Warehouse integrators sell goods-to-person picking to retailers and parts distributors. They need a shelf-lifting robot: a driverless vehicle that drives under a storage shelf, lifts it and brings it to a picker. We build it; the integrators install it and repair it on site with hand tools, so wear parts must be easy to reach.

The shelf must keep its heading while the vehicle turns beneath it. The vehicle reads code labels on the floor and one under the middle of each shelf. It works inside a fence on flat, dry concrete at 5 to 40 °C, but goods leak, and spills must not reach the electrics. People enter for service, so ISO 3691-4 applies.

We machine, turn, weld and assemble in house. Suppliers include foundries, die casters, forges, sheet-metal shops, extruders, plastics and rubber moulders, gear cutters and electronics assemblers.

| Item | Target or limit |
|---|---|
| Volume | 2,000 a year |
| Payload | 1000 kg, centre up to 100 mm off the middle and 1 m above the floor |
| Lift | 60 mm within 5 s |
| Shelf | 1220 x 1020 mm, underside 300 mm high, 920 mm clear between legs |
| Gap when driving under | at least 20 mm |
| Shelf feet when carried | at least 25 mm off the floor |
| Turning circle | at most 1200 mm |
| Quarter turn, shelf held still | 2 s |
| Speed | 1.8 m/s empty, 1.4 m/s loaded |
| Stop, loaded, after any one failure | within 2.5 m |
| Floor unevenness under the vehicle | 5 mm |
| Mass | at most 180 kg |
| Running time | 8 h |
| Charging dock | for a 50.4 V battery; two contacts 50 mm apart, 155 mm high |
| Cost to build | about 9,000 euros |

# The design

**1. A tall load on a low vehicle**

I budget 162 kg for the robot, so it moves 1162 kg, or 11.4 kN. A load 100 mm off centre puts 981 N m on the lift. Braking at 1 m/s², a quarter above the ramp it stops on, acts about 0.8 m above the guides and adds 0.8 kN m. I design the lift for 1.9 kN m.

The load face stands 275 mm high. That leaves 25 mm under the shelf and carries its feet 275 + 60 - 300 = 35 mm off the floor. The ends are arcs about the turning axis, so the 1090 mm length is also the turning circle.

**2. Grip that grows with the shelf**

Two driven wheels on the middle line turn the robot on the spot; four casters carry the rest. Sprung drive wheels are the usual choice, but their grip is constant. Stopping 1162 kg at 0.8 m/s², with a friction of 0.6 and a quarter in hand, needs 1.94 kN on the tyres. The empty robot weighs only 1.59 kN, so such springs would lift it off its casters.

Instead, each drive wheel shares a rocker with a rear caster. The pivots, 200 mm behind the axle, carry 62 % of the weight, and the wheels take 46 % of that: about 1.6 kN a tyre, plus some of the drive units' own weight. The wheel stands outboard of the pivot's middle and the caster inboard of it, so their resultant falls within the pivot's boss. The rockers are ductile iron, since only 22 mm lies between gearbox face and wheel.

Accelerating at 0.5 m/s² with 1.5 % rolling resistance takes (581 + 171) N x 0.1 m / 2 = 38 N m a wheel; a 0.8 m/s² stop takes 38 too. A 750 W servo and a 15:1 gearbox give 34 N m rated and 101 peak. The gearbox is rated 110 N m and carries the wheel on taper roller bearings.

**3. An open middle for the labels**

One camera looks down through the floor and one up through the load face, so nothing may stand in the centre. A single lifting screw beside them, 133 mm out, would load the guides with 10.3 kN x 0.133 m = 1.4 kN m all the time. Two screws, one each side, avoid that.

They are 32 x 10 ball screws, each on a pair of angular contact bearings. Four 40 mm rods guide the cast frame. The frame rests on a ridge over each nut with 1 mm of sideways float, so its tilt hardly bends the screws.

A 400 W servo, a 20:1 gearbox and 22:32 pulleys give 0.8 x 1.27 N m x 29.1 x 2π / 0.01 m = 18.6 kN. The need is 10.3 kN, or an estimated 13.7 off centre. Off centre, that asks 15 N m, plus losses, of a 44 N m gearbox. Ball screws run back under load, so the motor's brake must hold them. Two belts run side by side; either bears the 1.57 kN that the gearbox limit allows.

**4. The shelf stands still while the robot turns**

A central bearing would hide the label. A bought slewing ring leaves a 372 mm bore and takes the tilting moment. It has outside teeth and a case-hardened pinion. Motor and gearbox are the same as the lift's, which serves the cost aim.

At 104:1 the turntable gives 0.87 x 1.27 x 104 = 115 N m and 173 degrees a second. A quarter turn in 2 s peaks at 90. Turning a full shelf by itself (about 211 kg m²) through 90 degrees takes about 3.4 s at rated torque, friction aside.

**5. Castings under the mass limit**

A welded chassis in 5 mm steel would weigh about 28 kg in its floor alone, before ribs and bosses. An 8 mm aluminium floor weighs about 15 kg. I choose one A356 sand casting. At 2,000 a year its pattern costs little per piece, and the many mounting faces are milled from above and below instead of being welded on.

**6. Spills and quick repairs**

The top shell is one unbroken ring. Its deck is a gutter with four spouts, piped through the floor inside the wheel tracks, and the screws in it have sealing washers. The camera's opening in the disc has a 7 mm lip, which a deeper spill would top, so a clear window closes it. The collar that holds the window is bedded in sealant. A side panel comes off by two screws and two snaps. Behind the right one, seen from ahead, are the fuses, except those in the battery and the converter. On either side, with the robot raised, a worn wheel drops out through a well in the floor.

**7. Power, wiring and stopping**

- **Battery:** 50.4 V x 30 Ah = 1.51 kWh, which allows a mean draw of 189 W over 8 h.
- **Wiring:** the battery's power runs along the right main rib and most of the tail's signals along the left. A hanging loop feeds the turntable's motor over the stroke. No wire crosses the slewing ring.
- **Stopping:** a laser scanner, stop buttons and bumper edges act through a safety controller. Each wheel motor has a spring brake.
- **Bought:** casters, motors, gearboxes, drives, screws, belts, slewing ring, bearings, bushes, battery, cameras, scanner, safety controller.

**Making**

- **Sand cast and milled:** chassis, lift frame and disc in A356; rockers in ductile iron. Walls have draft, and most machined faces stand on raised pads.
- **Wheels:** hubs gravity die cast, parted at the rim's crown; TPU treads moulded on.
- **Shafting and bar:** rods and pins sawn and ground; posts, washers and copper contacts turned; pinion turned, hobbed and hardened.
- **Sheet and plate:** caps, carriers, motor plates and guard floor laser cut; trays, brackets, strap and shroud also folded.
- **Plastics:** shell, panels and collar moulded in ABS, lenses and the camera's window in PC, charging block in PA6-GF30. The side panels share one mould. The gear hood is vacuum formed.
- **Other:** bumper rails extruded and rolled; camera stand and drain pipes sawn from extrusions; pads die cut; boards reflow soldered.

**Assembly**

1. Front casters and lift rods go on the chassis.
2. Screw cartridges, built on the bench, drop in; then lift drive and belts.
3. Rockers go in with pin, caster and gearbox; motors and wheels follow.
4. Cameras, drives, power parts and electronics tray.
5. Lift frame with the turntable's drive, then guard floor, pinion, slewing ring and hood.
6. Scanner, battery tray, strap, posts, drain pipes and bumpers.
7. Top shell, battery, charging bracket, end panels, side panels, and last the disc with its collar and window.

**Check against the brief**

| Target | Verdict |
|---|---|
| 2,000 a year | met: every process above suits it |
| 1000 kg, 100 mm off centre | to be tested; lift force is 18.6 kN against an estimated 13.7 |
| 60 mm in 5 s | met: 3.5 s at 17.2 mm/s, about 4 s with ramps |
| Gap under shelf | met on a level floor: 25 mm; missed with the drive wheels and rear casters on a 5 mm rise: 18.2 over the pads' rear edge (391 mm from the middle, so 719 from the front casters: 5 x 719 / 528 = 6.8 less). The pads must be 2 mm thinner and the collar's rim 2 mm lower; what a twisted floor takes besides has to be worked out |
| Between the legs | met: 836 mm over screw heads, in 920 |
| Feet off the floor | not met on an uneven floor: 35 mm level, about 31 at a corner with the estimated tilt, and about 22 when that corner passes over the nose in a turn, with the front casters in a 5 mm dip (795 mm from the shelf's middle to its corner, so 995 from the pivots: 5 x 995 / 528 = 9 less). The stroke must grow by about 8 mm, 2 of it for the thinner pads; room for it over the lift rods and the ball screws has to be worked out |
| Turning circle | met: 1090 mm |
| Quarter turn in 2 s | to be tested: swivelling the casters takes an estimated 460 N m; the motors give 730 at peak, but the tyres hold only an estimated 540 with the load at its worst place |
| Speed | met: limited to 2.0 and 1.6 m/s; the gearing allows 2.09 |
| Stop in 2.5 m | to be tested: on brakes alone an estimated 0.4 + 1.7 = 2.1 m from 1.6 m/s |
| Unevenness of 5 mm | to be tested, once the rocking named below is worked out; the wheels can move 10 mm each way |
| Mass | met: 162 kg budgeted, with 18 kg in hand |
| 8 h | to be tested at 189 W mean |
| Dock | met: 50 mm apart, 155 mm high |
| Spills | to be tested, with the camera's view through its window |
| 5 to 40 °C | to be tested |
| ISO 3691-4 | not met as long as the gap under the raised disc is open; the rest is to be assessed |
| Cost | not costed; served by the cast chassis, shared lift and turntable drive, and shared side-panel mould |

Trade-offs I accept, save where a change or an open question is named:

- With the load 100 mm forward, the tyres hold only about 1.1 m/s², so a stopping ramp of 1 would have little margin. With the lift up it is 0.8 m/s²; from 1.6 m/s that takes 0.4 + 1.6² / (2 x 0.8) = 2.0 m.
- The pivots are the rear tipping line. A load 100 mm back could lift the nose at about 1.25 m/s², so the drives are held to 0.5.
- On a twisted floor a front caster may lift. With the load 100 mm toward that corner, the total centre lies 86 mm out, but the line from the other front caster to the near pivot only about 70, so the robot rocks over and unloads the far drive wheel. Its grip in that state has to be worked out before release; if it is too low, the front casters need a swinging axle.
- There is no scanner at the rear; the robot backs only onto its dock, at 0.1 m/s.
- The gap under the raised disc is open, which relies on the fence, but the sinking disc could crush the fingers of people who enter for service. A folding skirt must close it; how it folds away and lets the disc turn has to be worked out.
- With 25 mm of floor clearance it takes no ramps.
- Changing the battery means removing the side panels, the rear panel and the charging bracket; changing a belt, taking off the disc, all panels and the top shell, then lifting out the lift frame and the lift drive. Whether that is easy enough reach for wear parts is still to be asked of the integrators.

The model that follows still has the open gap, the 60 mm stroke and the 4 mm pads. I won't release it until all three are changed.

design.py (build123d, millimetres) builds the pieces and their assembly, and ends with product, the parts list, where each made piece names the folder of its shop programs. Its other words: bodies: what moves as one, the first standing still; joins: how the copies of a body hold; joints: a tree, each at 0 in the pose drawn; stops: copies that meet at the end of a range; couples: gears, screws, belts and cables; rolls: how it runs on the floor; cables: drawn only; order: each copy with the way it comes from, and how far; show: about six seconds of the product at work; along: threaded on before the wire is fixed; carries: the load of its use; yearly: how many are made in a year; spec: the ratings, loads, sizes and flows of such a product; drives: what moves each axis; tools: tool points with their payload; tolerances: datums, sizes and fits that matter, by piece. Part 1 of 4:

FILE: design.py
"""Goods-to-person robot that lifts a 1000 kg shelf by 60 mm on a turntable. The nose points to -y."""
import functools
import math

from build123d import *


# ---------------------------------------------------------------- outside
LENGTH, WIDTH, HEIGHT, STROKE = 1090, 830, 275, 60
END_R, CORNER_R = 530, 35                    # the ends are arcs about the turning axis
SIDE_CROWN = 17000                           # radius of the sides in plan, which is their draft
GROUND_GAP, SKIRT_TOP = 25, 73
WALL, SEAM = 3.5, 1                          # covers
CAST_PLAY = 2.5                              # covers touch only milled faces, and keep this far from cast ones
SHOULDER_TOP = (392, 271)                    # radius and height at which the shoulder's curve starts, under the disc
SHOULDER = {0: (403, 268, 426, 222), 10: (407, 267, 433, 220), 20: (422, 263, 457, 211), 30: (454, 255, 496, 192),
            40: (491, 243, 545, 179), 50: (502, 240, 547, 181), 60: (504, 241, 548, 182), 70: (505, 242, 548, 184),
            80: (506, 243, 548, 185), 90: (506, 243, 548, 185)}      # degrees from the side: its knee and its foot
ARCH_TOP, ARCH_END, SEAM_KNEE, SEAM_NOSE = 248, (262, 213), (292, 222), (508, 237)      # the top shell's rim: y, z
SIDE_FOOT_Y, SIDE_BOTTOM, SIDE_CORNER = 203, 46, 35
SIDE_SCREW, END_SCREW = (175, 58), (159, 82)
SIDE_RIBS = (-120, -40, 40, 120)
END_RIB = (16, 2, 5)                         # two ribs seat each screw of an end panel: length, thickness, offset
SHELL_R = 501                                # blunts the rim over the nose
WELL_R, DECK_R, DECK_Z = 399.5, 338, 234     # the deck under the disc
WELL_WALL = 2.5                              # thin, since it runs into the shoulder at each side
DECK_SCREWS = ((364, 118), (200, 288))
DECK_LIP, DRAIN_AT = (3, 8), (155, 318)      # the deck is a gutter, piped through the floor inside all wheel tracks
SPOUT, DRAIN_PIPE, DRAIN_Z = (4.5, 3, 222), (12, 10), (31, 230)      # the spout's radii and tip; the pipe's diameters and ends
TAB_Z, TAB_W, TAB_T, TAB_GAP = 219, 18, 3, 0.3      # forks that snap the panels onto studs under the top shell
SNAP_STUD, SNAP_HOLE = 5.5, 5.6
PANEL_HOLE = 6.5                             # the panels' screws leave room for ABS to grow
SIDE_TAB, END_TAB = (388, 192), (190, 440)
SCAN_Z, SCAN_WINDOW, NOSE_SLOT = 153, (136, 30), (230, 14, 186, 4)
CHARGE_Z, CHARGE_BLOCK, CHARGE_PITCH = 155, (124, 72), 50

# Corner lights, square to the corner: u along the panel, z up, w outward
CORNER_ANGLE, LIGHT_Z = 40, 151
LIGHT = (((-84, 86), 7), ((130, 84), 20), ((130, 213), 20), ((-66, 221), 25), ((-92, 204), 3), ((69, 195), 8),
         ((69, 107), 8), ((-84, 102), 7))    # corners of the C, with their radii
WINDOW_Y = 480                               # the panel's windows are drawn from ahead: x, z at this distance
LIGHT_WINDOW = (((268, 85), 5), ((430, 81), 0), ((430, 215.5), 0), ((273, 222.5), 14), ((260, 203), 3), ((387, 193), 4),
                ((387, 109), 4), ((268, 103), 5))
WINDOW_END = (((-300, 60), 0), ((131, 83), 21), ((131, 214), 21), ((-300, 245), 0))
LIGHT_FLANGE, LENS_GATE = (-98, 138, 78, 226), (-99, 100)
FLANGE_GAP = (53, 65)                        # the lens' flange leaves room for the buttons: up to u, and so high
LAMP_W, LAMP_SCREWS = 498.5, [(u, v) for u in (-55, 40) for v in (-38, 38)]
STOP_U, BUTTON_SINK = 12, 0.5                # the buttons bear on flats, sunk so far into the panel's arc
STOP_SEAT, BUTTON_SEAT = (22.5, 30, 30), (16.2, 19, 23)      # the hole, the flat before it and the flat behind it
FRONT_BUTTONS, REAR_BUTTONS = ((-36, 13),), ((-26, 16), (-26, -16), (-49, 0))

DISC_R, DISC_BORE_R, PAD_T, PAD_GAP, DISC_ANGLE = 395, 100, 4, 12, -6
OUTER_PAD, INNER_PAD = (280, 391, 12), (108, 213, 6)      # radii and count
COLLAR_FLOOR, COLLAR_HOLE = 248, 76
COLLAR_LIP = 7                               # the camera's window is bonded on round it
WINDOW_T = 2.2
RAIL_R, RAIL_ANGLE, BUMPER_Z = 527.3, 49.5, 46     # the rail lies on the chassis rim and spans this angle each side

# ---------------------------------------------------------------- chassis: ribs
FLOOR_Z, CAST_DRAFT, RIM_T = 33, 1.5, 14
SPINE_X, SPINE_T, SPINE = 188, 13, ((120, 102), (180, 80), (312, 80))      # the two main ribs: y and height
WHEEL_WELL = (351, 90, 208)                                                # a worn wheel drops out through it
RIM_NOTCH = (20, 66)                                                       # lets a key at a wheel's lowest screws
FLOOR_OPENING = (100, 70)                                                  # open: the floor camera is wiped through it
LOW_PAD_Z, SOCKET_Z, ROOF_Z = 45, 60, 104                                  # machined levels
FRONT_CASTER, REAR_CASTER = (232, 353), (258, 345)                         # on the chassis, and on the rockers
CASTER_H, CASTER_D, CASTER_W, CASTER_TRAIL = 90, 65, 66, 25
CASTER_PLATE, CASTER_BOLT = (96, 76), (40, 30)
POCKET_R, POCKET_MOUTH, POCKET_SEAT_R, CASTER_WELL = 74, 69, 59, (71, 78, 56)      # the well: inside, outside and top
ROOF_SCREWS = ((180, 340), (180, 372))                                     # for the tray and the battery strap
RAIL_SCREWS, EDGE_ANGLE = (-48.5, -24, 0, 24, 48.5), 47.5                  # degrees from the middle; the end screws show beyond the safety edge
EDGE_LEAD = 21
END_BLOCK, END_BOSS_R = (18, 18, 91), 17                                   # milled behind each screw of an end panel: width, depth, top
SIDE_PAD, PAD_CUTTER = (124, 182), 10                                      # milled behind each screw of a side panel, from y to y
HOIST_AT, HOIST_THREAD = (146, 60), (10, 18)                               # for swivel rings to lift or tow by, behind the side panels

# ---------------------------------------------------------------- drive units
WHEEL_X, AXLE_Z, WHEEL_W, TYRE_T = 360, 100, 50, 8
HUB_SEAT, HUB_WEB, HUB_PILOT, HUB_PCD, HUB_HOLES = 4, (19, 29), 64, 48, (122, 30)
TYRE_KEYS = (12, 95, 6, 3)                                                 # notches in each half of the rim: count, circle's radius, radius, land at the crown
MOTOR_TILT, WHEEL_RATIO, GEAR_X, GEAR_PILOT, GEAR_PCD = 15, 15, 313, 80, 96
# Each drive wheel shares a rocker with a rear caster, so its grip grows with the load: 1730 N a tyre with 1000 kg.
# The pivots are the rear tipping line. 1000 kg, 1 m high and 100 behind the middle, lift the nose at 1.25 m/s2, and the drives are held to 0.5; at rest it tips only 220 off centre.
PIVOT_Y, PIVOT_Z, ROCK = 200, 64, 3                                        # 10 up and down at the wheel
ROCKER_X, ROCKER_TOP, HEAD_SEAT = (315, 329), 160, 325                     # the web's faces and top, and under the screw heads
PIVOT_BOSS, PIVOT_R, SHELF_HALF = (255, 345), 27, (49, 42)
PIN_D, SHELF_TOP, SHELF_CORNER = 30, 108, 488                              # the shelf's corner is milled off behind the lamp
BUSH_PRESS = 0.06                                                          # a bush closes by so much in its seat, so pins and rods are ground as far under size, to e7
PIN_GRIP, PIN_FLATS, THRUST_T, PIVOT_PLAY = 24, 22, 2.5, 0.1               # each end of the pin is bolted into a slot
PIVOT_RIB, LOW_RIB_Z, FACE_FOOT, BAY_RIB = 42, 52, 35, -160                # a cross rib before and one behind the pivot, and one under the drives
BUFFER_X, BUFFER_Y, BUFFER_D, BUFFER_T, BUFFER_STUD = 318, (-100, 266), 25, 10, 12
POST_HEX, BUFFER_BOSS = 17, 9.5                                            # the boss is slimmer than its buffer, so that it freezes with the floor
# Servo flanges: square, spigot, bolt circle, bolt, shaft, shaft length, body length
SERVO_750, SERVO_400 = (80, 70, 90, 6, 19, 35, 165), (60, 50, 70, 5, 14, 30, 130)
WHEEL_GEAR_INPUT, ANGLE_GEAR_INPUT, ANGLE_RATIO = (100, -53), (45, -81), 20      # where the motor's face lies

# ---------------------------------------------------------------- lift
SCREW_X, SCREW_D, SCREW_LEAD, SCREW_TOP = 133, 32, 10, 244
BEARING_Z, BEARING_SIZE, CAP_T, CAP_D, CAP_BOLT = 38, (20, 47, 14), 10, 78, (12, 56)      # 7204 B; the cap's screws clear the pulley
CAP_Z = BEARING_Z + 2 * BEARING_SIZE[2]
# Two carbon-cord belts run side by side. The load pulls 600 N and the drive's limit 1570 N, which either of them bears alone.
PULLEY_Z, PULLEY_W, BELT_W, BELT_PITCH, SCREW_TEETH, MOTOR_TEETH = 77, 30, 12, 8, 32, 22      # 8MGT
NUT_SEAT, NUT_L, NUT_D, NUT_FLANGE, NUT_PCD = 172, 74, 50, (80, 12, 62), 65      # DIN 69051 form B
NUT_HOLES, NUT_BOLTS = (0, 45, 135, 180, 225, 315), (45, 135, 225, 315)
# The frame rests on a ridge over each nut, and the keepers leave it 1 of float and 20 mrad of tilt.
CARRIER_T, CARRIER_BORE, RIDGE, KEEPER_X, KEEPER = 12, 36, (10, 2), 29, (8, 16, 11)      # the keeper: shoulder, its length, thread
CARRIER_Z = NUT_SEAT + NUT_FLANGE[1]
CUP_SEAT, CUP_R, CUP_HOLE, KEEPER_PLAY = CARRIER_Z + CARRIER_T, (42, 44, 52), 38, 0.3      # seat, inside and outside
KEEPER_HOLE = KEEPER[0] + 2
CUP_TOP = CUP_SEAT + KEEPER[1] - KEEPER_PLAY
# 1900 N m on the raised lift tilt it 4.6 mrad and shift it 0.45 at the nuts, within that float; rods and frame then bear 80 MPa at most.
GUIDE_AT, GUIDE_D, GUIDE_FOOT, GUIDE_SEAT, GUIDE_L = (168, 216), 40, 42, 84, 100
GUIDE_BOSS, SOCKET_R, ROD_PRESS = 30, 32, 0.05                             # the rods are pressed into their sockets
BUSH_WALL, BUSH_L, BUSH_FLANGE, BUSH_ROOT = 2, 26, (6, 2), 2               # flanged bushes to ISO 3547; their seats are chamfered by the root's radius
BUSH_D, PIVOT_BUSH_D = GUIDE_D + 2 * BUSH_WALL, PIN_D + 2 * BUSH_WALL
BUSH_SEATS = (GUIDE_SEAT + BUSH_FLANGE[1], GUIDE_SEAT + GUIDE_L - BUSH_FLANGE[1])
GUIDE_TOP = GUIDE_SEAT + GUIDE_L + STROKE
LIFT_DRIVE_Y, PILLAR_Z, MOTOR_PLATE_T, PLATE_BOLT = 283.5, 110, 6, (64, 18)
PLATE_HALF, JACK_Y, JACK_TOP = 34, 226, 122                                # the jack screw tensions the belts
ANGLE_PILOT, ANGLE_PCD, HOME_X = 40, 52, -95
FRAME_Z, FRAME_T, FRAME_R, FRAME_OPENING = 160, 8, 214, 140
KEEL_AT, KEEL_Z, KEEL_T = (79, 62), 118, 14                                # the ribs from guide to guide
GUSSET = (((201, 64), 0), ((201, 283), GUIDE_BOSS + 3), ((72, 184), 0))    # the plate round each guide: corners and radii
ARM_T, ARM_TOP, ARM_ENDS = 18, 206, ((168, 38), (88, 164))                 # two ribs from each guide to the ring's wall

# ---------------------------------------------------------------- turntable
MODULE, RING_TEETH, PINION_TEETH, BACKLASH = 3, 156, 30, 0.2
PINION_Y = -MODULE * (RING_TEETH + PINION_TEETH) / 2
RING_Z, RING_H, RING_STEP, RING_BORE_R, RACE_R = 217, 24, 4, 186, 209
RING_PCD, RING_BOLTS, RING_HOLE = 393, 12, 10                              # holes to ISO 273 coarse
DISC_PCD = 441                                                             # a screw at the end of each gap between the inner pads
TURN_PLATE_Z, PINION_HUB, PINION_W = 206, (30, 8), 23
DISC_SEAT, DISC_TOP, DISC_T = RING_Z + RING_STEP + RING_H, HEIGHT - PAD_T, 7
DISC_HEAD_Z, COLLAR_PCD, COLLAR_T, TARGET_Z = 262, 222, 2.5, 256
WIDE_HOLE = 6                                                              # for the M4 of guard and collar, which lie far apart
# A floor and a hood shut both gears in, and rise with them; the hood's gap to the disc is 3.
GUARD_Z, GUARD_FLOOR_T, GUARD_TOP, GUARD_T, GUARD_DRAFT = TURN_PLATE_Z + MOTOR_PLATE_T, 2, 250, 2.6, 4      # the hood's 3 mm sheet thins to this
GUARD_GAP, GUARD_AT, GUARD_EAR, GUARD_BORES = 4.5, (190, 170), 9, (209, 233, 17)      # round the teeth; the floor's, the hood's and the pinion's hole

# ---------------------------------------------------------------- sensors and electrics
CAMERA_SIZE, CAMERA_Z, CAMERA_BOLT = (60, 45), (157, 198), 20              # the cameras' backs
STAND_Z, STAND_T, STAND_SIZE, STAND_Y, STAND_BOLT, STAND_DOWEL = 66, 8, (112, 55, 170), 68, 22, 8
LIMIT_X, SENSOR_HOLE = -44, 12.5
SCANNER_Y, SCANNER_SIZE, SCANNER_BEAM, SCANNER_BOLT, SCANNER_FOOT = -485, (80, 95), 66, 20, 56
SCANNER_Z = SCAN_Z - SCANNER_BEAM
TRAY_Y, TRAY_SIZE, TRAY_T, TRAY_LIP = -382, (384, 110), 2, 16
CONTROL_AT, CONTROL_SIZE, SAFETY_AT, SAFETY_SIZE = (-68, TRAY_Y), (170, 100), (90, TRAY_Y), (130, 100)
BOARD_Z, BOARD_T, BOARD_EDGE = ROOF_Z + 8, 1.6, 5
# The battery lies above the rim, and slides out at the tail once the rear panel and the charging bracket are off.
BATTERY_Y, BATTERY_SIZE, BATTERY_TRAY_T, BATTERY_PADS = 407, (280, 156, 150), 4, (110, 50)
BATTERY_SEAT, BRACKET_FOOT, BRACKET_HALF = 70, (80, 505), 92
STRAP_T, STRAP_W, CHARGE_FACE = 3, 56, 526
CHARGE_BOLTS = ((53, 12), (-53, 12))                                       # their tips face the recess of the battery's handle
FOAM_X, FOAM_SIZE, FOAM_GAP = 115, (40, 50, 6), 4                          # the strap's pads are squeezed by a third
SADDLE_X, SADDLE_Y, SADDLE_ROOM = 193.5, (-50, 30, 120), (25, 46)          # cable saddles on the main ribs
UNITS = {"Wheel drive": ((0, -138), LOW_PAD_Z, ((-98, -35), (98, -35), (98, 35), (-98, 35))),
         "Turntable drive": ((245, -160), SOCKET_Z, ((0, -72), (0, 72))),
         "Lift drive": ((-245, -160), SOCKET_Z, ((0, -72), (0, 72))),
         "Converter": ((-95, -400), LOW_PAD_Z, ((-20, -50), (20, 50))),
         "Power block": ((303, -184), SOCKET_Z, ((0, -35), (0, 35))),
         "Contactor": ((312, -275), SOCKET_Z, ((-36, 0), (36, 0))),
         "Fuse holder": ((353, -190), SOCKET_Z, ((0, -45), (0, 45))),
         "Brake release": ((-330, -205), SOCKET_Z, ((0, -48), (0, 48))),
         "Radio": ((-240, -355), ROOF_Z, ((0, -42), (0, 42))),
         "Sounder": ((240, -355), ROOF_Z, ((0, -33), (0, 33))),
         **{f"Panel socket {n}": ((a * 386, b * 258), SOCKET_Z, ((0, -29), (0, 29)))
            for n, (a, b) in enumerate(((1, -1), (-1, -1), (-1, 1), (1, 1)), 1)}}
PANEL_SOCKET, PANEL_PLUG = (22, 46, 24), (18, 20, 26)                      # one at each corner, behind a side panel
EAR_T, EARTH_AT, EARTH_THREAD = 3, (0, 120), 12


# ---------------------------------------------------------------- helpers
UP = (Align.CENTER, Align.CENTER, Align.MIN)
DOWN = (Align.CENTER, Align.CENTER, Align.MAX)
FLIP = Rot(180, 0, 0)
CLEARANCE = {3: 3.4, 4: 4.5, 5: 5.5, 6: 6.6, 8: 9, 10: 11}
PITCH = {3: 0.5, 4: 0.7, 5: 0.8, 6: 1, 8: 1.25, 10: 1.5}


def tan(degrees):
    return math.tan(math.radians(degrees))


def polar(r, degrees, about=(0, 0)):
    return about[0] + r * math.cos(math.radians(degrees)), about[1] + r * math.sin(math.radians(degrees))


def circle_of(diameter, count, first=0, about=(0, 0)):
    return [polar(diameter / 2, first + 360 * k / count, about) for k in range(count)]


def four(x, y, about=(0, 0)):
    return [(about[0] + a * x, about[1] + b * y) for a, b in ((1, 1), (-1, 1), (-1, -1), (1, -1))]


def level(z):
    return Plane.XY.offset(z)


def rounded(*corners):
    """A face through corners, each ((x, y), radius)."""
    with BuildSketch() as face:
        points = [p for p, _ in corners]
        turn = sum(a[0] * b[1] - a[1] * b[0] for a, b in zip(points, points[1:] + points[:1]))
        Polygon(*(points if turn > 0 else points[::-1]), align=None)
        for point, radius in corners:
            if radius:
                fillet(face.vertices().sort_by_distance((*point, 0))[0], radius)
    return face.sketch


def prism(face, plane, length, taper=0):
    with BuildPart() as body:
        extrude(plane * face, amount=length, dir=plane.z_dir, taper=taper)
    return body.part


def turned(*profile):
    """A solid of revolution about z through (radius, z) points."""
    with BuildPart() as body:
        with BuildSketch(Plane.XZ):
            Polygon(*profile, align=None)
        revolve(axis=Axis.Z)
    return body.part


def frustum(radius, z0, z1, draft):
    """Of that radius at z0, narrowing toward z1."""
    return turned((0, z0), (radius, z0), (radius - abs(z1 - z0) * tan(draft), z1), (0, z1))


# ---------------------------------------------------------------- skin
def side_x(y):
    return WIDTH / 2 - y * y / (2 * SIDE_CROWN)


def plan(inset=0, end_r=END_R):
    """The body's outline from above."""
    with BuildSketch() as outline:
        Circle(end_r - inset)
        for side in (1, -1):
            with BuildLine():
                a, b = (side * (side_x(600) - inset), -600), (side * (side_x(600) - inset), 600)
                ThreePointArc(a, (side * (WIDTH / 2 - inset), 0), b)
                Polyline(b, (side * 600, 600), (side * 600, -600), a)
            make_face(mode=Mode.SUBTRACT)
        fillet([v for v in outline.vertices() if abs(v.Y) > 100], CORNER_R - inset)
    return outline.sketch


def shoulder_section(degrees, inset):
    """What lies above the shoulder, in the upright plane at that angle from the right side."""
    row = SHOULDER[min(abs(degrees), abs(180 - degrees))]
    top, knee, foot = Vector(*SHOULDER_TOP), Vector(*row[:2]), Vector(*row[2:])
    roof, bevel = ((b - a).normalized().rotate(Axis.Z, -90) for a, b in ((top, knee), (knee, foot)))
    top, knee, foot = top + roof * inset, knee + (roof + bevel) * (inset / (1 + roof.dot(bevel))), foot + bevel * inset
    upright = Plane(origin=(0, 0, 0), x_dir=(*polar(1, -degrees), 0), z_dir=(*polar(1, -degrees - 90), 0))
    return upright * Wire([Edge.make_bezier(top, knee, knee, foot), Edge.make_line(foot, (foot.X, 300)),
                           Edge.make_line((foot.X, 300), (top.X, 300)), Edge.make_line((top.X, 300), top)])


@functools.cache
def skin(inset=0):
    """The solid that all covers are cut from: the front half and both sides."""
    with BuildPart() as body:
        extrude(plan(inset), amount=SHOULDER_TOP[1] - 1.5 - inset)
        split(bisect_by=Plane.XZ.offset(-290))
        add(Solid.make_loft([shoulder_section(a, inset) for a in range(-50, 231, 10)]), mode=Mode.SUBTRACT)
    return body.part


def above_seam(lift=0):
    """All that lies above the top shell's rim."""
    nose = (700, SEAM_NOSE[1] + (700 - SEAM_NOSE[0]) * (SEAM_NOSE[1] - SEAM_KNEE[1]) / (SEAM_NOSE[0] - SEAM_KNEE[0]))
    with BuildPart() as room:
        with BuildSketch(Plane.YZ.shift_origin((0, 0, lift))):
            with BuildLine():
                right = [ARCH_END, SEAM_KNEE, nose, (700, 340)]
                Polyline(*right, *[(-y, z) for y, z in right[::-1]])
                ThreePointArc((-ARCH_END[0], ARCH_END[1]), (0, ARCH_TOP), ARCH_END)
            make_face()
        extrude(amount=600, both=True)
    return room.part


def slant_y(z):
    """The joint between side panel and end panel."""
    return SIDE_FOOT_Y + (ARCH_END[0] - SIDE_FOOT_Y) * (z - SIDE_BOTTOM) / (ARCH_END[1] - SIDE_BOTTOM)


def tab(screw, outward, length):
    """A drafted fork that opens inward, along which the core draws. Its prongs spring 0.35 each to pass the stud."""
    root = Plane(origin=(*screw, TAB_Z - TAB_GAP - TAB_T / 2), x_dir=(-outward[1], outward[0], 0), z_dir=(*outward, 0))
    with BuildPart() as lug:
        for w, lead in ((-9, 1.2), (-4, 0), (length, 0)):
            with BuildSketch(root.offset(w)):
                Rectangle(TAB_W + 2 * w * tan(1), TAB_T + 2 * w * tan(0.55) - lead)
        loft(ruled=True)
        with BuildSketch(Plane(origin=root.origin, x_dir=root.z_dir, z_dir=(0, 0, 1))):
            half = [((-10, 4.2), 0), ((-4.5, 2.45), 0), ((17, 2.2), 2)]
            add(rounded(*half, *[((w, -v), r) for (w, v), r in half[::-1]]))
        extrude(amount=TAB_T, both=True, mode=Mode.SUBTRACT)
    return lug.part


SNAP_STUDS = four(*SIDE_TAB) + four(*END_TAB)
SIDE_SNAPS, END_SNAPS = [(SIDE_TAB[0], side * SIDE_TAB[1], TAB_Z) for side in (1, -1)], [(side * END_TAB[0], -END_TAB[1], TAB_Z) for side in (1, -1)]


@functools.cache
def top_shell_outside():
    with BuildPart() as body:
        add(skin())
        deck, lip = DECK_Z + WALL, DECK_R + DECK_LIP[0]
        add(turned((0, HEIGHT), (WELL_R, HEIGHT), (WELL_R - (HEIGHT - deck) * tan(1.5), deck), (lip, deck), (lip - 0.3, deck + DECK_LIP[1]), (0, deck + DECK_LIP[1])), mode=Mode.SUBTRACT)
        add(frustum(SHELL_R, 170, HEIGHT, 1), mode=Mode.INTERSECT)
    return body.part


@functools.cache
def top_shell_reach():
    """All above its rim, and the well for the disc, which dips below the arch."""
    with BuildPart() as room:
        add(above_seam())
        add(frustum(WELL_R + WELL_WALL, HEIGHT, DECK_Z, 1.5))
    return room.part


@functools.cache
def top_shell_zone():
    """The top shell's front half is what this holds of the skin."""
    with BuildPart() as room:
        add(skin(WALL))
        add(frustum(WELL_R + WELL_WALL, HEIGHT, DECK_Z, 1.5), mode=Mode.SUBTRACT)
    with BuildPart() as zone:
        add(top_shell_reach())
        add(room.part, mode=Mode.SUBTRACT)
        with Locations(*SNAP_STUDS):
            add(frustum(4.8, HEIGHT, TAB_Z, 0.6))
        add(frustum(DECK_R, DECK_Z - 1, HEIGHT, 2), mode=Mode.SUBTRACT)
        with Locations(*SHELL_POSTS):
            add(frustum(PANEL_HOLE / 2, DECK_Z - 1, DECK_Z + 6, 1), mode=Mode.SUBTRACT)
        with Locations(*DRAINS):
            add(frustum(SPOUT[0], DECK_Z + 1, SPOUT[2], 0.6))
            add(frustum(SPOUT[1], SPOUT[2] - 1, DECK_Z + 6, 0.6), mode=Mode.SUBTRACT)
        for at, depth in ((SIDE_TAB, 32), (END_TAB, 24)):
            with Locations(*four(*at)):
                add(frustum(1.7, TAB_Z - 1, TAB_Z + depth, 0.55), mode=Mode.SUBTRACT)
        split(bisect_by=Plane.XZ)
    return zone.part


def make_top_shell():
    """One unbroken ring round the disc."""
    with BuildPart() as shell:
        add(top_shell_outside())
        add(top_shell_zone(), mode=Mode.INTERSECT)
        mirror(about=Plane.XZ)
    return shell.part


def make_drain_pipe():
    """It is bonded into the chassis' floor; a spout of the top shell hangs in its mouth."""
    return ring(*DRAIN_PIPE, DRAIN_Z[1] - DRAIN_Z[0])


def side_outline(grow=0):
    """The side panel seen from the side, running on past its arch."""
    return rounded(*[((s * (slant_y(z) + grow), z), r) for s, z, r in
                     ((-1, SIDE_BOTTOM - grow, SIDE_CORNER + grow), (1, SIDE_BOTTOM - grow, SIDE_CORNER + grow), (1, HEIGHT, 0), (-1, HEIGHT, 0))])


@functools.cache
def side_panel_zone():
    inner = WIDTH / 2 - WALL
    with BuildPart() as room:
        add(skin(WALL))
        for at in SIDE_SNAPS:
            add(tab(at[:2], (1, 0), 28), mode=Mode.SUBTRACT)
        with BuildSketch(Plane.YZ.offset(inner + 1)):
            with Locations(*[(y, 150) for y in SIDE_RIBS]):
                Rectangle(2.1, 140)
        extrude(amount=-9, taper=1, mode=Mode.SUBTRACT)
    with BuildPart() as zone:
        add(prism(side_outline(), Plane.YZ.offset(inner), 8, 0.6))
        add(prism(side_outline(), Plane.YZ.offset(inner), -45))
        add(above_seam(-SEAM), mode=Mode.SUBTRACT)
        add(room.part, mode=Mode.SUBTRACT)
        with Locations(*[Plane.YZ.shift_origin((0, s * SIDE_SCREW[0], SIDE_SCREW[1])) for s in (1, -1)]):
            add(frustum(PANEL_HOLE / 2, inner - 3, inner + 6, 1), mode=Mode.SUBTRACT)
    return zone.part


def make_side_panel():
    with BuildPart() as panel:
        add(skin())
        add(side_panel_zone(), mode=Mode.INTERSECT)
        with Locations(*SIDE_SNAPS):
            Cylinder(SNAP_HOLE / 2, 2 * TAB_T, align=DOWN, mode=Mode.SUBTRACT)
    return panel.part


def corner(side=1):
    """The plane square to a front corner: x is u, y is up, z is w."""
    return Plane(origin=(0, 0, 0), x_dir=(*polar(1, side * CORNER_ANGLE), 0), z_dir=(*polar(1, side * CORNER_ANGLE - 90), 0))


def light_outline(grow=0):
    with BuildSketch() as outline:
        add(rounded(*LIGHT))
        if grow:
            offset(amount=grow)
    return outline.sketch


@functools.cache
def corner_window():
    """The opening for the lens in the right corner; it widens toward the nose. Inside the C the panel runs on."""
    ahead = Plane.XZ.offset(WINDOW_Y)
    with BuildPart() as window:
        add(prism(rounded(*LIGHT_WINDOW), ahead, -210, 0.6))
        add(prism(rounded(*WINDOW_END), corner().offset(440), 180), mode=Mode.INTERSECT)
    return window.part


def radial(degrees, r, z):
    """A place on the nose's arc, that far round from its middle, with z outward."""
    return Plane(origin=(*polar(r, degrees - 90), z), x_dir=(*polar(1, degrees), 0), z_dir=(*polar(1, degrees - 90), 0)).location


def button_seats(front):
    """The place and the sizes of each seat inside the right lamp, the stop button's first."""
    seats = [((STOP_U, 0), STOP_SEAT), *[(at, BUTTON_SEAT) for at in (FRONT_BUTTONS if front else REAR_BUTTONS)]]
    return [(radial(CORNER_ANGLE + math.degrees(u / END_R), END_R - BUTTON_SINK, LIGHT_Z + v), sizes) for (u, v), sizes in seats]


def button_flat(diameter):
    """Its edge runs out at 60 degrees, so that the mould leaves it toward the nose."""
    return frustum(diameter / 2, 0, 1, -60)


def end_screw_plane(side):
    """At the panel's face, with z outward."""
    y = -math.sqrt(END_R ** 2 - END_SCREW[0] ** 2)
    return Plane(origin=(side * END_SCREW[0], y, END_SCREW[1]), z_dir=(side * END_SCREW[0], y, 0))


def end_openings(front):
    """What the cavity forms in a panel: the scanner's window and the slot over it, or the way for the charging block, and the buttons' flats."""
    face = Plane.XZ.offset(END_R + 2)
    with BuildPart() as openings:
        with BuildSketch(face):
            with Locations((0, SCAN_Z if front else CHARGE_Z)):
                RectangleRounded(*[size + 3 for size in (SCAN_WINDOW if front else CHARGE_BLOCK)], 9)
        extrude(amount=-14, taper=3)
        if front:
            add(nose_slot(0))
        add([place * button_flat(flat) for place, (_, flat, _) in button_seats(front)])
    return openings.part


def nose_slot(grow):
    """The sunk slot over the scanner; with grow, the wall behind it."""
    with BuildPart() as slot:
        with BuildSketch(Plane.XZ.offset(END_R + 2)):
            with Locations((0, NOSE_SLOT[2])):
                RectangleRounded(NOSE_SLOT[0] + 2 * grow, NOSE_SLOT[1] + 2 * grow, 6 + grow)
        extrude(amount=-30, taper=2)
        Cylinder(END_R - NOSE_SLOT[3] - grow, HEIGHT, align=UP, mode=Mode.SUBTRACT)
    return slot.part


def end_ribs(side):
    """They bear on the chassis' milled block, above and below the screw."""
    seat = end_screw_plane(side).offset(-WALL - CAST_PLAY)
    with BuildPart() as ribs:
        with BuildSketch(Plane.XZ.offset(7 - seat.origin.Y)):
            with Locations(*[(seat.origin.X, END_SCREW[1] + way * END_RIB[2]) for way in (1, -1)]):
                Rectangle(*END_RIB[:2])
        extrude(amount=-12, taper=1)
        split(bisect_by=seat)
    return ribs.part


@functools.cache
def end_panel_room(front):
    with BuildPart() as room:
        add(skin(WALL))
        if front:
            add(nose_slot(3), mode=Mode.SUBTRACT)
        for at in END_SNAPS:
            add(tab(at[:2], (0, -1), 60), mode=Mode.SUBTRACT)
        add([end_ribs(1), end_ribs(-1)], mode=Mode.SUBTRACT)
        add([place * Pos(0, 0, -WALL) * button_flat(flat) for place, (_, _, flat) in button_seats(front)], mode=Mode.SUBTRACT)
    return room.part


@functools.cache
def end_panel_zone(front):
    foot = SKIRT_TOP + SEAM / 2
    with BuildPart() as zone:
        with BuildSketch(Plane.YZ):
            Polygon((-600, foot), (-slant_y(foot) - SEAM, foot), (-slant_y(HEIGHT) - SEAM, HEIGHT), (-600, HEIGHT), align=None)
        extrude(amount=500, both=True)
        add(above_seam(-SEAM), mode=Mode.SUBTRACT)
        add(end_panel_room(front), mode=Mode.SUBTRACT)
    return zone.part


def end_panel(front):
    with BuildPart() as panel:
        add(skin())
        add(end_panel_zone(front), mode=Mode.INTERSECT)
        add(end_openings(front), mode=Mode.SUBTRACT)
        add(corner_window(), mode=Mode.SUBTRACT)
        mirror(corner_window(), Plane.YZ, mode=Mode.SUBTRACT)
        with Locations(end_screw_plane(1), end_screw_plane(-1)):
            Cylinder(PANEL_HOLE / 2, 4 * WALL, mode=Mode.SUBTRACT)
        for place, (hole, _, _) in button_seats(front):
            with Locations(place):
                Cylinder(hole / 2, 4 * WALL, mode=Mode.SUBTRACT)
        with Locations(*END_SNAPS):
            Cylinder(SNAP_HOLE / 2, 2 * TAB_T, align=DOWN, mode=Mode.SUBTRACT)
    return panel.part


def make_front_panel():
    return end_panel(front=True)


def make_rear_panel():
    return end_panel(front=False)


@functools.cache
def corner_skin(inset, shift):
    """The skin in the right corner's own coordinates, moved outward by shift."""
    with BuildPart() as crop:
        add(corner().offset(-shift).to_local_coords(skin(inset)))
        with Locations((20, LIGHT_Z, 430)):
            Box(300 + shift, 200 + shift, 120, align=UP, mode=Mode.INTERSECT)
    return crop.part


@functools.cache
def lens_outside():
    """The C that stands in the window, on the flange that is bonded behind the panel."""
    u0, u1, z0, z1 = LIGHT_FLANGE
    with BuildSketch() as rim:
        add(rounded(((u0, z0), 8), ((u1, z0), 24), ((u1, z1 - 6), 26), ((u0, z1), 8)))
        with Locations((FLANGE_GAP[0], LIGHT_Z)):
            RectangleRounded(u1 - u0, FLANGE_GAP[1], 8, align=(Align.MAX, Align.CENTER), mode=Mode.SUBTRACT)
    with BuildPart() as flange:
        add(prism(rim.sketch, level(450), 85, 0.6))
        with Locations((*LENS_GATE, 500)):
            Box(6, 10, 30, align=(Align.MIN, Align.CENTER, Align.MIN))
        add(corner_skin(WALL, -0.1), mode=Mode.INTERSECT)
        add(prism(light_outline(0.3), level(470), 65, 0.6))
        add(corner_skin(0, 1), mode=Mode.INTERSECT)
    return flange.part


@functools.cache
def lens_room():
    with BuildPart() as hollow:
        add(prism(light_outline(-2.2), level(470), 65, 0.6))
        add(corner_skin(WALL, 1.5), mode=Mode.INTERSECT)
    with BuildPart() as room:
        add(corner_skin(WALL, -3.1))
        add(hollow.part)
        with Locations(*[(u, LIGHT_Z + v) for u, v in LAMP_SCREWS]):
            add(frustum(3.2, 530, LAMP_W + BOARD_T, 0.6), mode=Mode.SUBTRACT)
            add(frustum(1.2, LAMP_W, LAMP_W + 20, 0.55))
    return room.part


@functools.cache
def make_right_lens():
    with BuildPart() as lens:
        add(lens_outside())
        add(lens_room(), mode=Mode.SUBTRACT)
    return lens.part


def make_left_lens():
    with BuildPart() as lens:
        mirror(make_right_lens(), Plane.YZ)
    return lens.part


def pad_outline(inner, outer, count):
    """One segment, on the +x axis."""
    with BuildSketch() as outline:
        Circle(outer)
        Circle(inner, mode=Mode.SUBTRACT)
        apex = PAD_GAP / 2 / math.sin(math.pi / count)
        Polygon((apex, 0), polar(500, -180 / count, (apex, 0)), polar(500, 180 / count, (apex, 0)), align=None, mode=Mode.INTERSECT)
        fillet(outline.vertices(), 4)
    return outline.sketch


def make_outer_pad():
    return prism(pad_outline(*OUTER_PAD), Plane.XY, PAD_T)


def make_inner_pad():
    return prism(pad_outline(*INNER_PAD), Plane.XY, PAD_T)


# ---------------------------------------------------------------- holes and standard parts
def tapped(d, depth):
    """A blind tapped hole from z = 0 down, with the drill's run-out and point."""
    core, floor = (d - PITCH[d]) / 2, depth + 2 * PITCH[d]
    return turned((0, 1), (d / 2, 1), (d / 2, -depth), (core, -depth), (core, -floor), (0, -floor - core * tan(20)))


def seat(d, depth, lead=0.6):
    """A bore from z = 0 down, with a lead-in."""
    return turned((0, 1), (d / 2 + lead, 1), (d / 2 + lead, 0), (d / 2, -lead), (d / 2, -depth), (0, -depth))


def countersunk(d, depth):
    """For a screw to ISO 10642."""
    hole, head = CLEARANCE[d] / 2, 1.12 * d
    return turned((0, 1), (head, 1), (head, 0), (hole, hole - head), (hole, -depth), (0, -depth))


def screw(d, length, *head, socket):
    with BuildPart() as body:
        add(turned((0, -length), (0.4 * d, -length), (d / 2, 0.1 * d - length), *head))
        with BuildSketch(level(head[-1][1])):
            RegularPolygon(socket / 2, 6, major_radius=False)
        extrude(amount=-0.4 * d, mode=Mode.SUBTRACT)
    return body.part


@functools.cache
def cap_screw(d, length):
    r = {3: 5.5, 4: 7, 5: 8.5, 6: 10, 8: 13, 10: 16}[d] / 2
    return screw(d, length, (d / 2, 0), (r, 0), (r, 0.9 * d), (0.9 * r, d), (0, d), socket=0.78 * d)


@functools.cache
def button_screw(d, length):
    r, h = {3: 5.7, 4: 7.6, 5: 9.5, 6: 10.5}[d] / 2, 0.55 * d
    return screw(d, length, (d / 2, 0), (r, 0), (r, 0.15 * h), (0.9 * r, 0.4 * h), (0.45 * r, h), (0, h), socket=0.6 * d)


LOCK_WASHER = {5: (9, 1.8), 6: (10.8, 1.8), 8: (13.5, 2.5)}      # a pair of wedge washers: diameter and height
SPRING_WASHER = {4: (10, 1), 5: (11, 1)}                        # a conical spring washer, drawn flat
SEAL_WASHER = {5: (14, 2.5)}                                    # steel, with rubber bonded under it


def washer_screw(plain, washer):
    """A screw with a captive washer, which bears on z = 0."""
    with BuildPart() as body:
        add(Pos(0, 0, washer[1]) * plain)
        Cylinder(washer[0] / 2, washer[1], align=UP)
    return body.part


def locking_screw(d, length):
    return washer_screw(cap_screw(d, length), LOCK_WASHER[d])


def sprung_screw(d, length):
    return washer_screw(button_screw(d, length), SPRING_WASHER[d])


def sealed_screw(d, length):
    return washer_screw(button_screw(d, length), SEAL_WASHER[d])


@functools.cache
def flat_screw(d, length):
    return screw(d, length, (d / 2, -0.62 * d), (1.12 * d, 0), (0, 0), socket=0.62 * d)


@functools.cache
def tapping_screw(d, length):
    r, h = 0.95 * d, 0.83 * d
    with BuildPart() as body:
        add(turned((0, -length), (0.1 * d, -length), (d / 2, 0.8 * d - length), (d / 2, 0), (r, 0), (r, 0.55 * h), (0.65 * r, h), (0, h)))
        with Locations((0, 0, h)):
            Box(d, 0.2 * d, h, mode=Mode.SUBTRACT)
            Box(0.2 * d, d, h, mode=Mode.SUBTRACT)
    return body.part


def hexagon(across, height, bore=0):
    with BuildPart() as body:
        with BuildSketch():
            RegularPolygon(across / 2, 6, major_radius=False)
            if bore:
                Circle(bore / 2, mode=Mode.SUBTRACT)
        extrude(amount=height)
    return body.part


def hex_screw(d, length):
    with BuildPart() as bolt:
        add(hexagon(*{6: (10, 4), 8: (13, 5.3)}[d]))
        Cylinder(d / 2, length, align=DOWN)
    return bolt.part


def ring(outside, inside, height):
    return turned((inside / 2, 0), (outside / 2, 0), (outside / 2, height), (inside / 2, height))


def make_dowel():
    return turned((0, 0), (2.4, 0), (3, 0.6), (3, 15.4), (2.4, 16), (0, 16))


def make_snap_stud():
    """A shoulder screw for plastics; its shoulder bears on z = 0."""
    neck = TAB_T + 2 * TAB_GAP
    with BuildPart() as stud:
        add(turned((0, -13), (0.4, -13), (2.1, -9.6), (2.1, 0), (SNAP_STUD / 2, 0), (SNAP_STUD / 2, neck), (5, neck), (5, neck + 1), (3, neck + 2.6), (0, neck + 2.6)))
        with Locations((0, 0, neck + 2.6)):
            Box(4.2, 0.8, 3.4, mode=Mode.SUBTRACT)
            Box(0.8, 4.2, 3.4, mode=Mode.SUBTRACT)
    return stud.part


def make_keeper_screw():
    """A shoulder screw to ISO 7379; its shoulder bears on z = 0."""
    d, shoulder, thread = KEEPER
    return screw(6, thread, (3, 0), (d / 2, 0), (d / 2, shoulder), (6.5, shoulder), (6.5, shoulder + 5), (6, shoulder + 5.5), (0, shoulder + 5.5), socket=4)


def make_buffer():
    r = BUFFER_D / 2
    return turned((0, -BUFFER_STUD), (3, -BUFFER_STUD), (3, 0), (r, 0), (r, BUFFER_T - 2), (r - 4, BUFFER_T), (0, BUFFER_T))


def gear_outline(teeth):
    """Involute teeth of 20 degrees, one of them on the +x axis."""
    pitch = MODULE * teeth / 2
    base, root, tip = pitch * math.cos(math.radians(20)), pitch - 1.25 * MODULE, pitch + MODULE
    involute = lambda r: math.sqrt(r * r / base ** 2 - 1) - math.acos(base / r)
    half = lambda r: math.degrees((math.pi * MODULE / 2 - BACKLASH) / (2 * pitch) + involute(pitch) - involute(max(r, base)))
    low = max(root, base + 0.3)
    edges = []
    for k in range(teeth):
        middle, step = 360 * k / teeth, 360 / teeth
        for side in (-1, 1):
            flank = [polar(r, middle + side * half(r)) for r in (low, pitch, tip)]
            edges.append(Edge.make_three_point_arc(*flank))
            if low > root:
                edges.append(Edge.make_line(flank[0], polar(root, middle + side * half(root))))
        edges.append(Edge.make_three_point_arc(*[polar(tip, middle + s * half(tip)) for s in (-1, 0, 1)]))
        edges.append(Edge.make_three_point_arc(polar(root, middle + half(root)), polar(root, middle + step / 2), polar(root, middle + step - half(root))))
    return Face(Wire(edges))


# ---------------------------------------------------------------- chassis
POCKETS, CASTER_WELLS, GUIDES = four(*FRONT_CASTER)[2:], four(*REAR_CASTER)[:2], four(*GUIDE_AT)
CASTERS = CASTER_WELLS + POCKETS
SCREWS = [(SCREW_X, 0), (-SCREW_X, 0)]
SHELL_POSTS, BATTERY_FEET = four(*DECK_SCREWS[0]) + four(*DECK_SCREWS[1]), four(*BATTERY_PADS, (0, BATTERY_Y))
CAP_SCREWS = [p for c in SCREWS for p in four(*CAP_BOLT, c)]
STRAP_Y = (ROOF_SCREWS[0][1] + ROOF_SCREWS[1][1]) / 2
BUFFERS = [(side * BUFFER_X, y) for side in (1, -1) for y in BUFFER_Y]
# The pin's shoulders, and the way from each to its end
PIN_SHOULDERS = [(x + way * (BUSH_FLANGE[1] + THRUST_T), way) for x, way in zip(PIVOT_BOSS, (-1, 1))]
PIN_BOLTS = [x + way * PIN_GRIP / 2 for x, way in PIN_SHOULDERS]
PIN_SEATS, PIN_SEAT_Z = [(side * x, PIVOT_Y) for side in (1, -1) for x in PIN_BOLTS], PIVOT_Z - PIN_FLATS / 2
PILLAR_FACES = [(side * (x + way * PIVOT_PLAY), side * way) for side in (1, -1) for x, way in PIN_SHOULDERS]
SLOT_W, FACE_CUT = PIN_D, (20, 48)           # the cut that faces a pivot's pillar: cutter and path
SCANNER_FEET = [(side * SCANNER_FOOT, SCANNER_Y) for side in (1, -1)]
SADDLES = [(side * SADDLE_X, y) for side in (1, -1) for y in SADDLE_Y]
DRAINS, BRACKET_FEET = four(*DRAIN_AT), four(*BRACKET_FOOT)[:2]


def unit_screws(*names):
    return [(UNITS[n][0][0] + x, UNITS[n][0][1] + y, UNITS[n][1]) for n in names for x, y in UNITS[n][2]]


def unit_feet(z):
    return [(x, y) for x, y, stands in unit_screws(*UNITS) if stands == z]


# Machined pads: places, level, radius, and the length along x or y of those that are oblong
CHASSIS_PADS = {"caster pockets": (POCKETS, ROOF_Z, POCKET_R, 0, 0),
                "motor pillars": ([(s * PLATE_BOLT[0], LIFT_DRIVE_Y) for s in (1, -1)], PILLAR_Z, 11, 0, 2 * PLATE_BOLT[1]),
                "strap pillars": ([(s * ROOF_SCREWS[0][0], STRAP_Y) for s in (1, -1)], ROOF_Z, 8, 0, ROOF_SCREWS[1][1] - ROOF_SCREWS[0][1]),
                "post bosses": (SHELL_POSTS, ROOF_Z, 10, 0, 0),
                "screw bearing bosses": (SCREWS, CAP_Z, CAP_D / 2, 0, 0),
                "cap bosses": ([(x, s * CAP_BOLT[1]) for x, _ in SCREWS for s in (1, -1)], CAP_Z, 8, 2 * CAP_BOLT[0], 0),
                "lift rod sockets": (GUIDES, GUIDE_SEAT, SOCKET_R, 0, 0),
                "saddle bosses": (SADDLES, ROOF_Z, 8, 0, 0),
                "camera pad": ([(0, STAND_Y)], STAND_Z, 10, 2 * STAND_BOLT, 0),
                "buffer bosses": (BUFFERS, SOCKET_Z, BUFFER_BOSS, 0, 0),
                "drive and socket bosses": (unit_feet(SOCKET_Z), SOCKET_Z, 9, 0, 0),
                "battery bosses": (BATTERY_FEET, BATTERY_SEAT, 9, 0, 0),
                "bracket bosses": (BRACKET_FEET, SKIRT_TOP, 12, 0, 0),
                "low bosses": (unit_feet(LOW_PAD_Z) + SCANNER_FEET + [EARTH_AT], LOW_PAD_Z, 9, 0, 0)}

# Tapped holes: thread, level, depth, places
CHASSIS_TAPS = [(10, PIN_SEAT_Z, 21, PIN_SEATS),
                (8, ROOF_Z, 17, [p for c in POCKETS for p in four(*CASTER_BOLT, c)] + SHELL_POSTS),
                (8, PILLAR_Z, 18, four(*PLATE_BOLT, (0, LIFT_DRIVE_Y))),
                (6, SOCKET_Z, 15, BUFFERS),
                (6, SKIRT_TOP, 15, BRACKET_FEET),
                (6, CAP_Z, 14, CAP_SCREWS),
                (6, STAND_Z, 15, [(s * STAND_BOLT, STAND_Y) for s in (1, -1)]),
                (5, ROOF_Z, 17, [p for at in ROOF_SCREWS for p in four(*at)] + unit_feet(ROOF_Z)),
                (5, SOCKET_Z, 12, unit_feet(SOCKET_Z)),
                (5, BATTERY_SEAT, 12, BATTERY_FEET),
                (5, LOW_PAD_Z, 12, unit_feet(LOW_PAD_Z) + SCANNER_FEET),
                (4, ROOF_Z, 10, SADDLES)]
# Bores: diameter, level, floor, places
CHASSIS_BORES = [(BEARING_SIZE[1], CAP_Z, BEARING_Z, SCREWS), (GUIDE_D - ROD_PRESS, GUIDE_SEAT, GUIDE_FOOT, GUIDES)]
LOCKNUT_BORE, ROD_HEAD = 41, (15, 34)        # the way for the locknut; counterbores under the rods
JACK = Plane(origin=(0, JACK_Y, PILLAR_Z + MOTOR_PLATE_T / 2), z_dir=(0, -1, 0)).location
CHASSIS_CLAMPS = four(110, 270) + [(250, 0), (-250, 0)]    # holes that bolt the casting down for milling, and drain it
DRAIN_SEAT = DRAIN_PIPE[0] + 0.1
LEAD_HOLE = 10                               # passes a safety edge's M8 plug
DOWEL_DEPTH, RIM_DEPTH = 11, 22
CHASSIS_GATE, FRAME_GATE = (525.5, 41), 209  # flats where the gates are milled off
STAND_DOWELS = [(s * STAND_DOWEL, STAND_Y) for s in (1, -1)]


ENDS = [Location(), Rot(0, 0, 180)]          # front and rear, or right and left
RIM_AT_BUMPER = RAIL_R - (BUMPER_Z - GROUND_GAP) * tan(1)
END_SCREW_PLACES = [end * end_screw_plane(side).location for end in ENDS for side in (1, -1)]
SIDE_SCREW_PLACES = [end * Plane(origin=(side_x(SIDE_SCREW[0]), s * SIDE_SCREW[0], SIDE_SCREW[1]), z_dir=(1, 0, 0)).location for end in ENDS for s in (1, -1)]
END_SEATS = [place * Pos(0, 0, -WALL - CAST_PLAY) for place in END_SCREW_PLACES]
END_BLOCKS = [Pos(*tuple((seat * Pos(0, 0, -END_BLOCK[1] / 2)).position)[:2]) * Rot(0, 0, math.degrees(math.atan2(seat.position.Y, seat.position.X)) + 90) for seat in END_SEATS]
HOISTS = [end * Plane(origin=(side_x(HOIST_AT[0]) - WALL, s * HOIST_AT[0], HOIST_AT[1]), z_dir=(1, 0, 0)).location for end in ENDS for s in (1, -1)]
LEDGE_Z = SIDE_BOTTOM - CAST_PLAY
# The cutter's ways along the side pads, each from end to end
SIDE_CUTS = [[(a * (side_x(y) - WALL + PAD_CUTTER / 2), b * y) for y in SIDE_PAD] for a, b in four(1, 1)]
# Holes through the rim: place, and whether it is tapped M5
RIM_HOLES = [(place, True) for place in END_SEATS + [place * Pos(0, 0, -WALL) for place in SIDE_SCREW_PLACES]] + \
            [(end * radial(a, RIM_AT_BUMPER, BUMPER_Z), a != EDGE_LEAD) for end in ENDS for a in (*RAIL_SCREWS, EDGE_LEAD)]


def pad(radius, z0, z1, along_x=0, along_y=0, stock=0, draft=CAST_DRAFT):
    """A cast boss, round or oblong, from z0 to its machined face at z1."""
    foot = radius + abs(z1 - z0) * tan(draft)
    end = z1 + math.copysign(stock, z1 - z0)
    if not along_x + along_y:
        return frustum(foot, z0, end, draft)
    with BuildPart() as boss:
        with BuildSketch(level(z0)):
            SlotCenterToCenter(along_x + along_y, 2 * foot, rotation=90 if along_y else 0)
        extrude(amount=end - z0, taper=draft)
    return boss.part


def rib(a, b, thickness, z0, z1):
    """A drafted rib from a to b, that thick at its free edge z1."""
    way = Vector(*b) - Vector(*a)
    root = thickness / 2 + abs(z1 - z0) * tan(CAST_DRAFT)
    across = Plane(origin=(*a, 0), x_dir=(-way.Y, way.X, 0), z_dir=way)
    return prism(rounded(((-root, z0), 0), ((root, z0), 0), ((thickness / 2, z1), 2), ((-thickness / 2, z1), 2)), across, way.length)


def spine():
    with BuildPart() as main:
        add(rib((0, -SPINE[-1][0]), (0, SPINE[-1][0]), SPINE_T, FLOOR_Z - 1, SPINE[0][1]))
        for side in (1, -1):
            with BuildSketch(Plane.YZ):
                add(rounded(*[((side * y, z), 0) for y, z in (*SPINE[:2], (400, SPINE[1][1]), (400, 150), (SPINE[0][0], 150))]))
            extrude(amount=SPINE_T, both=True, mode=Mode.SUBTRACT)
    return main.part


def caster_pocket(stock=0):
    """The hollow under a pocket's roof, with the seat for the caster."""
    mouth = POCKET_MOUTH
    return turned((0, GROUND_GAP - 1), (mouth, GROUND_GAP - 1), (mouth - 1.7, CASTER_H - 1), (mouth - 4.5, CASTER_H + 2), (POCKET_SEAT_R, CASTER_H + 2),
                  (POCKET_SEAT_R, CASTER_H - stock), (0, CASTER_H - stock))


@functools.cache
def chassis_casting(stock=0):
    """The ribbed tub, with that much stock on its pads; the caster pockets are still solid."""
    root = FLOOR_Z - 1
    with BuildPart() as tub:
        extrude(level(GROUND_GAP) * plan(0, RAIL_R), amount=END_BLOCK[2] - GROUND_GAP, taper=1)
        with BuildPart(mode=Mode.SUBTRACT) as hollow:
            extrude(level(FLOOR_Z) * plan(RIM_T, RAIL_R + 3), amount=70, taper=-CAST_DRAFT)
            fillet(hollow.edges().group_by(Axis.Z)[0], 4)
            with Locations((0, 0, SKIRT_TOP + stock)):
                Box(WIDTH + 20, LENGTH + 20, 40, align=UP)
            with Locations(*END_BLOCKS):
                add(frustum(END_BOSS_R, root, END_BLOCK[2] + 1 if stock else SKIRT_TOP, 1), mode=Mode.SUBTRACT)
        with Locations(*four(WIDTH / 2 - 15, SIDE_SCREW[0])):
            add(pad(8, root, SIDE_SCREW[1] + 9))
        with Locations(*four(WIDTH / 2 - 23, HOIST_AT[0])):
            add(pad(11, root, HOIST_AT[1] + 11, along_x=10))
        with BuildPart(mode=Mode.SUBTRACT):
            for side in (1, -1):
                add(prism(side_outline(CAST_PLAY), Plane.YZ.offset(side * (WIDTH / 2 - 10)), side * 12))
            extrude(level(LEDGE_Z - 1) * plan(WALL + CAST_PLAY), amount=40, taper=1, mode=Mode.SUBTRACT)
            with BuildSketch(level(LEDGE_Z - 1)):
                with Locations(*[(x, (y0 + y1) / 2) for (x, y0), (_, y1) in SIDE_CUTS]):
                    Rectangle(30, SIDE_PAD[1] - SIDE_PAD[0])
            extrude(amount=40, taper=1, mode=Mode.SUBTRACT)
        for side in (1, -1):
            add(Pos(side * (WIDTH / 2 - 8), 0) * pad(RIM_NOTCH[0], SKIRT_TOP + 5, RIM_NOTCH[1], along_x=20, draft=30), mode=Mode.SUBTRACT)
            add(Pos(side * SPINE_X, 0) * spine())
            for y, z in ((STAND_Y, 62), (GUIDE_AT[1], 62), (FRONT_CASTER[1] + 32, 42)):
                reach = SPINE_X if y < 300 else FRONT_CASTER[0] - 58
                add(rib((-reach, side * y), (reach, side * y), 10, root, z))
            add(rib((side * SCREW_X, -STAND_Y), (side * SCREW_X, STAND_Y), 12, root, 60))
            add(rib((side * SCREW_X, 0), (side * SPINE_X, 0), 24, root, 64))
            add(rib((side * SPINE_X, BAY_RIB), (side * (WIDTH / 2 - 9), BAY_RIB), 10, root, 56))
            add(rib((side * FRONT_CASTER[0], -FRONT_CASTER[1]), (side * (WIDTH / 2 - 10), -290), 8, root, 56))
            for y in (PIVOT_Y - PIVOT_RIB, PIVOT_Y + PIVOT_RIB):      # low where the rocker crosses them
                add(rib((side * SPINE_X, y), (side * (WIDTH / 2 - 9), y), 12, root, LOW_RIB_Z))
                add(rib((side * SPINE_X, y), (side * (GEAR_X - 12), y), 14, root, 72))
        add(rib((-SPINE_X, PIVOT_Y - PIVOT_RIB), (SPINE_X, PIVOT_Y - PIVOT_RIB), 14, root, 72))
        for x, way in PILLAR_FACES:
            middle = x + way * (PIN_GRIP - 3) / 2
            add(rib((middle, PIVOT_Y - PIVOT_RIB), (middle, PIVOT_Y + PIVOT_RIB), PIN_GRIP + 3, root, PIVOT_Z))
        with Locations(*CASTER_WELLS):
            add(pad(CASTER_WELL[1], root, CASTER_WELL[2]))
        with Locations(*DRAINS):
            add(pad(DRAIN_PIPE[0], root, SOCKET_Z))
        add(Pos(0, JACK_Y) * pad(9, root, JACK_TOP, 16))
        for places, z, radius, along_x, along_y in CHASSIS_PADS.values():
            with Locations(*places):
                add(pad(radius, root, z, along_x, along_y, stock))
        with BuildSketch(level(GROUND_GAP - 1)):
            RectangleRounded(*FLOOR_OPENING, 10)
            with Locations((WHEEL_WELL[0], 0), (-WHEEL_WELL[0], 0)):
                RectangleRounded(*WHEEL_WELL[1:], 10)
        extrude(amount=FLOOR_Z + 2 - GROUND_GAP, taper=-2, mode=Mode.SUBTRACT)
        with Locations(*BUFFERS[::2]):       # their bosses stand in the corners of the wheel wells
            add(pad(BUFFER_BOSS + 1.2, GROUND_GAP, FLOOR_Z + 4))
        with Locations(*CASTER_WELLS):
            add(frustum(CASTER_WELL[0], GROUND_GAP - 1, PILLAR_Z, -CAST_DRAFT), mode=Mode.SUBTRACT)
    return tub.part


def make_chassis():
    with BuildPart() as chassis:
        add(chassis_casting())
        with Locations(*POCKETS):
            add(caster_pocket(), mode=Mode.SUBTRACT)
        with Locations(*[place * Pos(0, 0, SKIRT_TOP) for place in END_BLOCKS]):
            Box(*END_BLOCK[:2], END_BLOCK[2] - SKIRT_TOP, align=UP)
        with BuildSketch(level(LEDGE_Z)):
            for a, b in SIDE_CUTS:
                with Locations((Vector(*a) + Vector(*b)) / 2):
                    SlotCenterToCenter(math.dist(a, b), PAD_CUTTER, rotation=math.degrees(math.atan2(b[1] - a[1], b[0] - a[0])))
        extrude(amount=SKIRT_TOP - LEDGE_Z + 1, mode=Mode.SUBTRACT)
        with Locations(*HOISTS):
            add(tapped(*HOIST_THREAD), mode=Mode.SUBTRACT)
        with Locations(*[(*p, DRAIN_Z[0]) for p in DRAINS]):
            Cylinder(DRAIN_SEAT / 2, SOCKET_Z, align=UP, mode=Mode.SUBTRACT)
            Cylinder(CLEARANCE[8] / 2, FLOOR_Z, align=DOWN, mode=Mode.SUBTRACT)
        with Locations(*[(*p, PIN_SEAT_Z) for p in PIN_SEATS]):
            Box(PIN_GRIP + 12, SLOT_W, PIN_FLATS, align=UP, mode=Mode.SUBTRACT)
        with BuildSketch(level(FACE_FOOT)):
            with Locations(*[(x - way * FACE_CUT[0] / 2, PIVOT_Y) for x, way in PILLAR_FACES]):
                SlotCenterToCenter(FACE_CUT[1], FACE_CUT[0], rotation=90)
        extrude(amount=PIVOT_Z + 1 - FACE_FOOT, mode=Mode.SUBTRACT)
        add(JACK * frustum(3, -12, 12, 0), mode=Mode.SUBTRACT)
        for d, z, depth, places in CHASSIS_TAPS:
            with Locations(*[(*p, z) for p in places]):
                add(tapped(d, depth), mode=Mode.SUBTRACT)
        add(Pos(*EARTH_AT, GROUND_GAP) * Rot(180, 0, 0) * tapped(5, EARTH_THREAD), mode=Mode.SUBTRACT)
        for d, z, floor, places in CHASSIS_BORES:
            with Locations(*[(*p, z) for p in places]):
                add(seat(d, z - floor), mode=Mode.SUBTRACT)
        with Locations((0, -CHASSIS_GATE[0], 0)):
            Box(120, 10, CHASSIS_GATE[1], align=(Align.CENTER, Align.MAX, Align.MIN), mode=Mode.SUBTRACT)
        with Locations(*CHASSIS_CLAMPS):
            Cylinder(CLEARANCE[6] / 2, FLOOR_Z, align=UP, mode=Mode.SUBTRACT)
        with Locations(*SCREWS):
            Cylinder(LOCKNUT_BORE / 2, CAP_Z, align=UP, mode=Mode.SUBTRACT)
        with Locations(*GUIDES):
            Cylinder(CLEARANCE[8] / 2, SOCKET_Z, align=UP, mode=Mode.SUBTRACT)
            Cylinder(ROD_HEAD[0] / 2, ROD_HEAD[1], align=UP, mode=Mode.SUBTRACT)
        with Locations(*[(*p, STAND_Z) for p in STAND_DOWELS]):
            add(turned((0, 1), (3, 1), (3, -DOWEL_DEPTH), (2.9, -DOWEL_DEPTH), (2.9, -DOWEL_DEPTH - 2), (0, -DOWEL_DEPTH - 2 - 2.9 * tan(20))), mode=Mode.SUBTRACT)
        for place, threaded in RIM_HOLES:
            add(place * frustum(2.5 if threaded else LEAD_HOLE / 2, 2, -RIM_DEPTH, 0), mode=Mode.SUBTRACT)
    return chassis.part


def rail_section():
    """Radius and height. The back follows the rim's draft; the groove takes the safety edge's foot."""
    back = lambda z: RAIL_R - (z - GROUND_GAP) * tan(1)
    low, high, nose = GROUND_GAP + 1, SKIRT_TOP - 0.5, LENGTH / 2 - 8
    return [(back(low), low), (nose - 4, low), (nose, BUMPER_Z - 11), (nose, BUMPER_Z - 6.5), (RAIL_GROOVE_R, BUMPER_Z - 6.5), (RAIL_GROOVE_R, BUMPER_Z + 6.5),
            (nose, BUMPER_Z + 6.5), (nose, BUMPER_Z + 11), (END_R + 0.5, high), (back(high), high)]
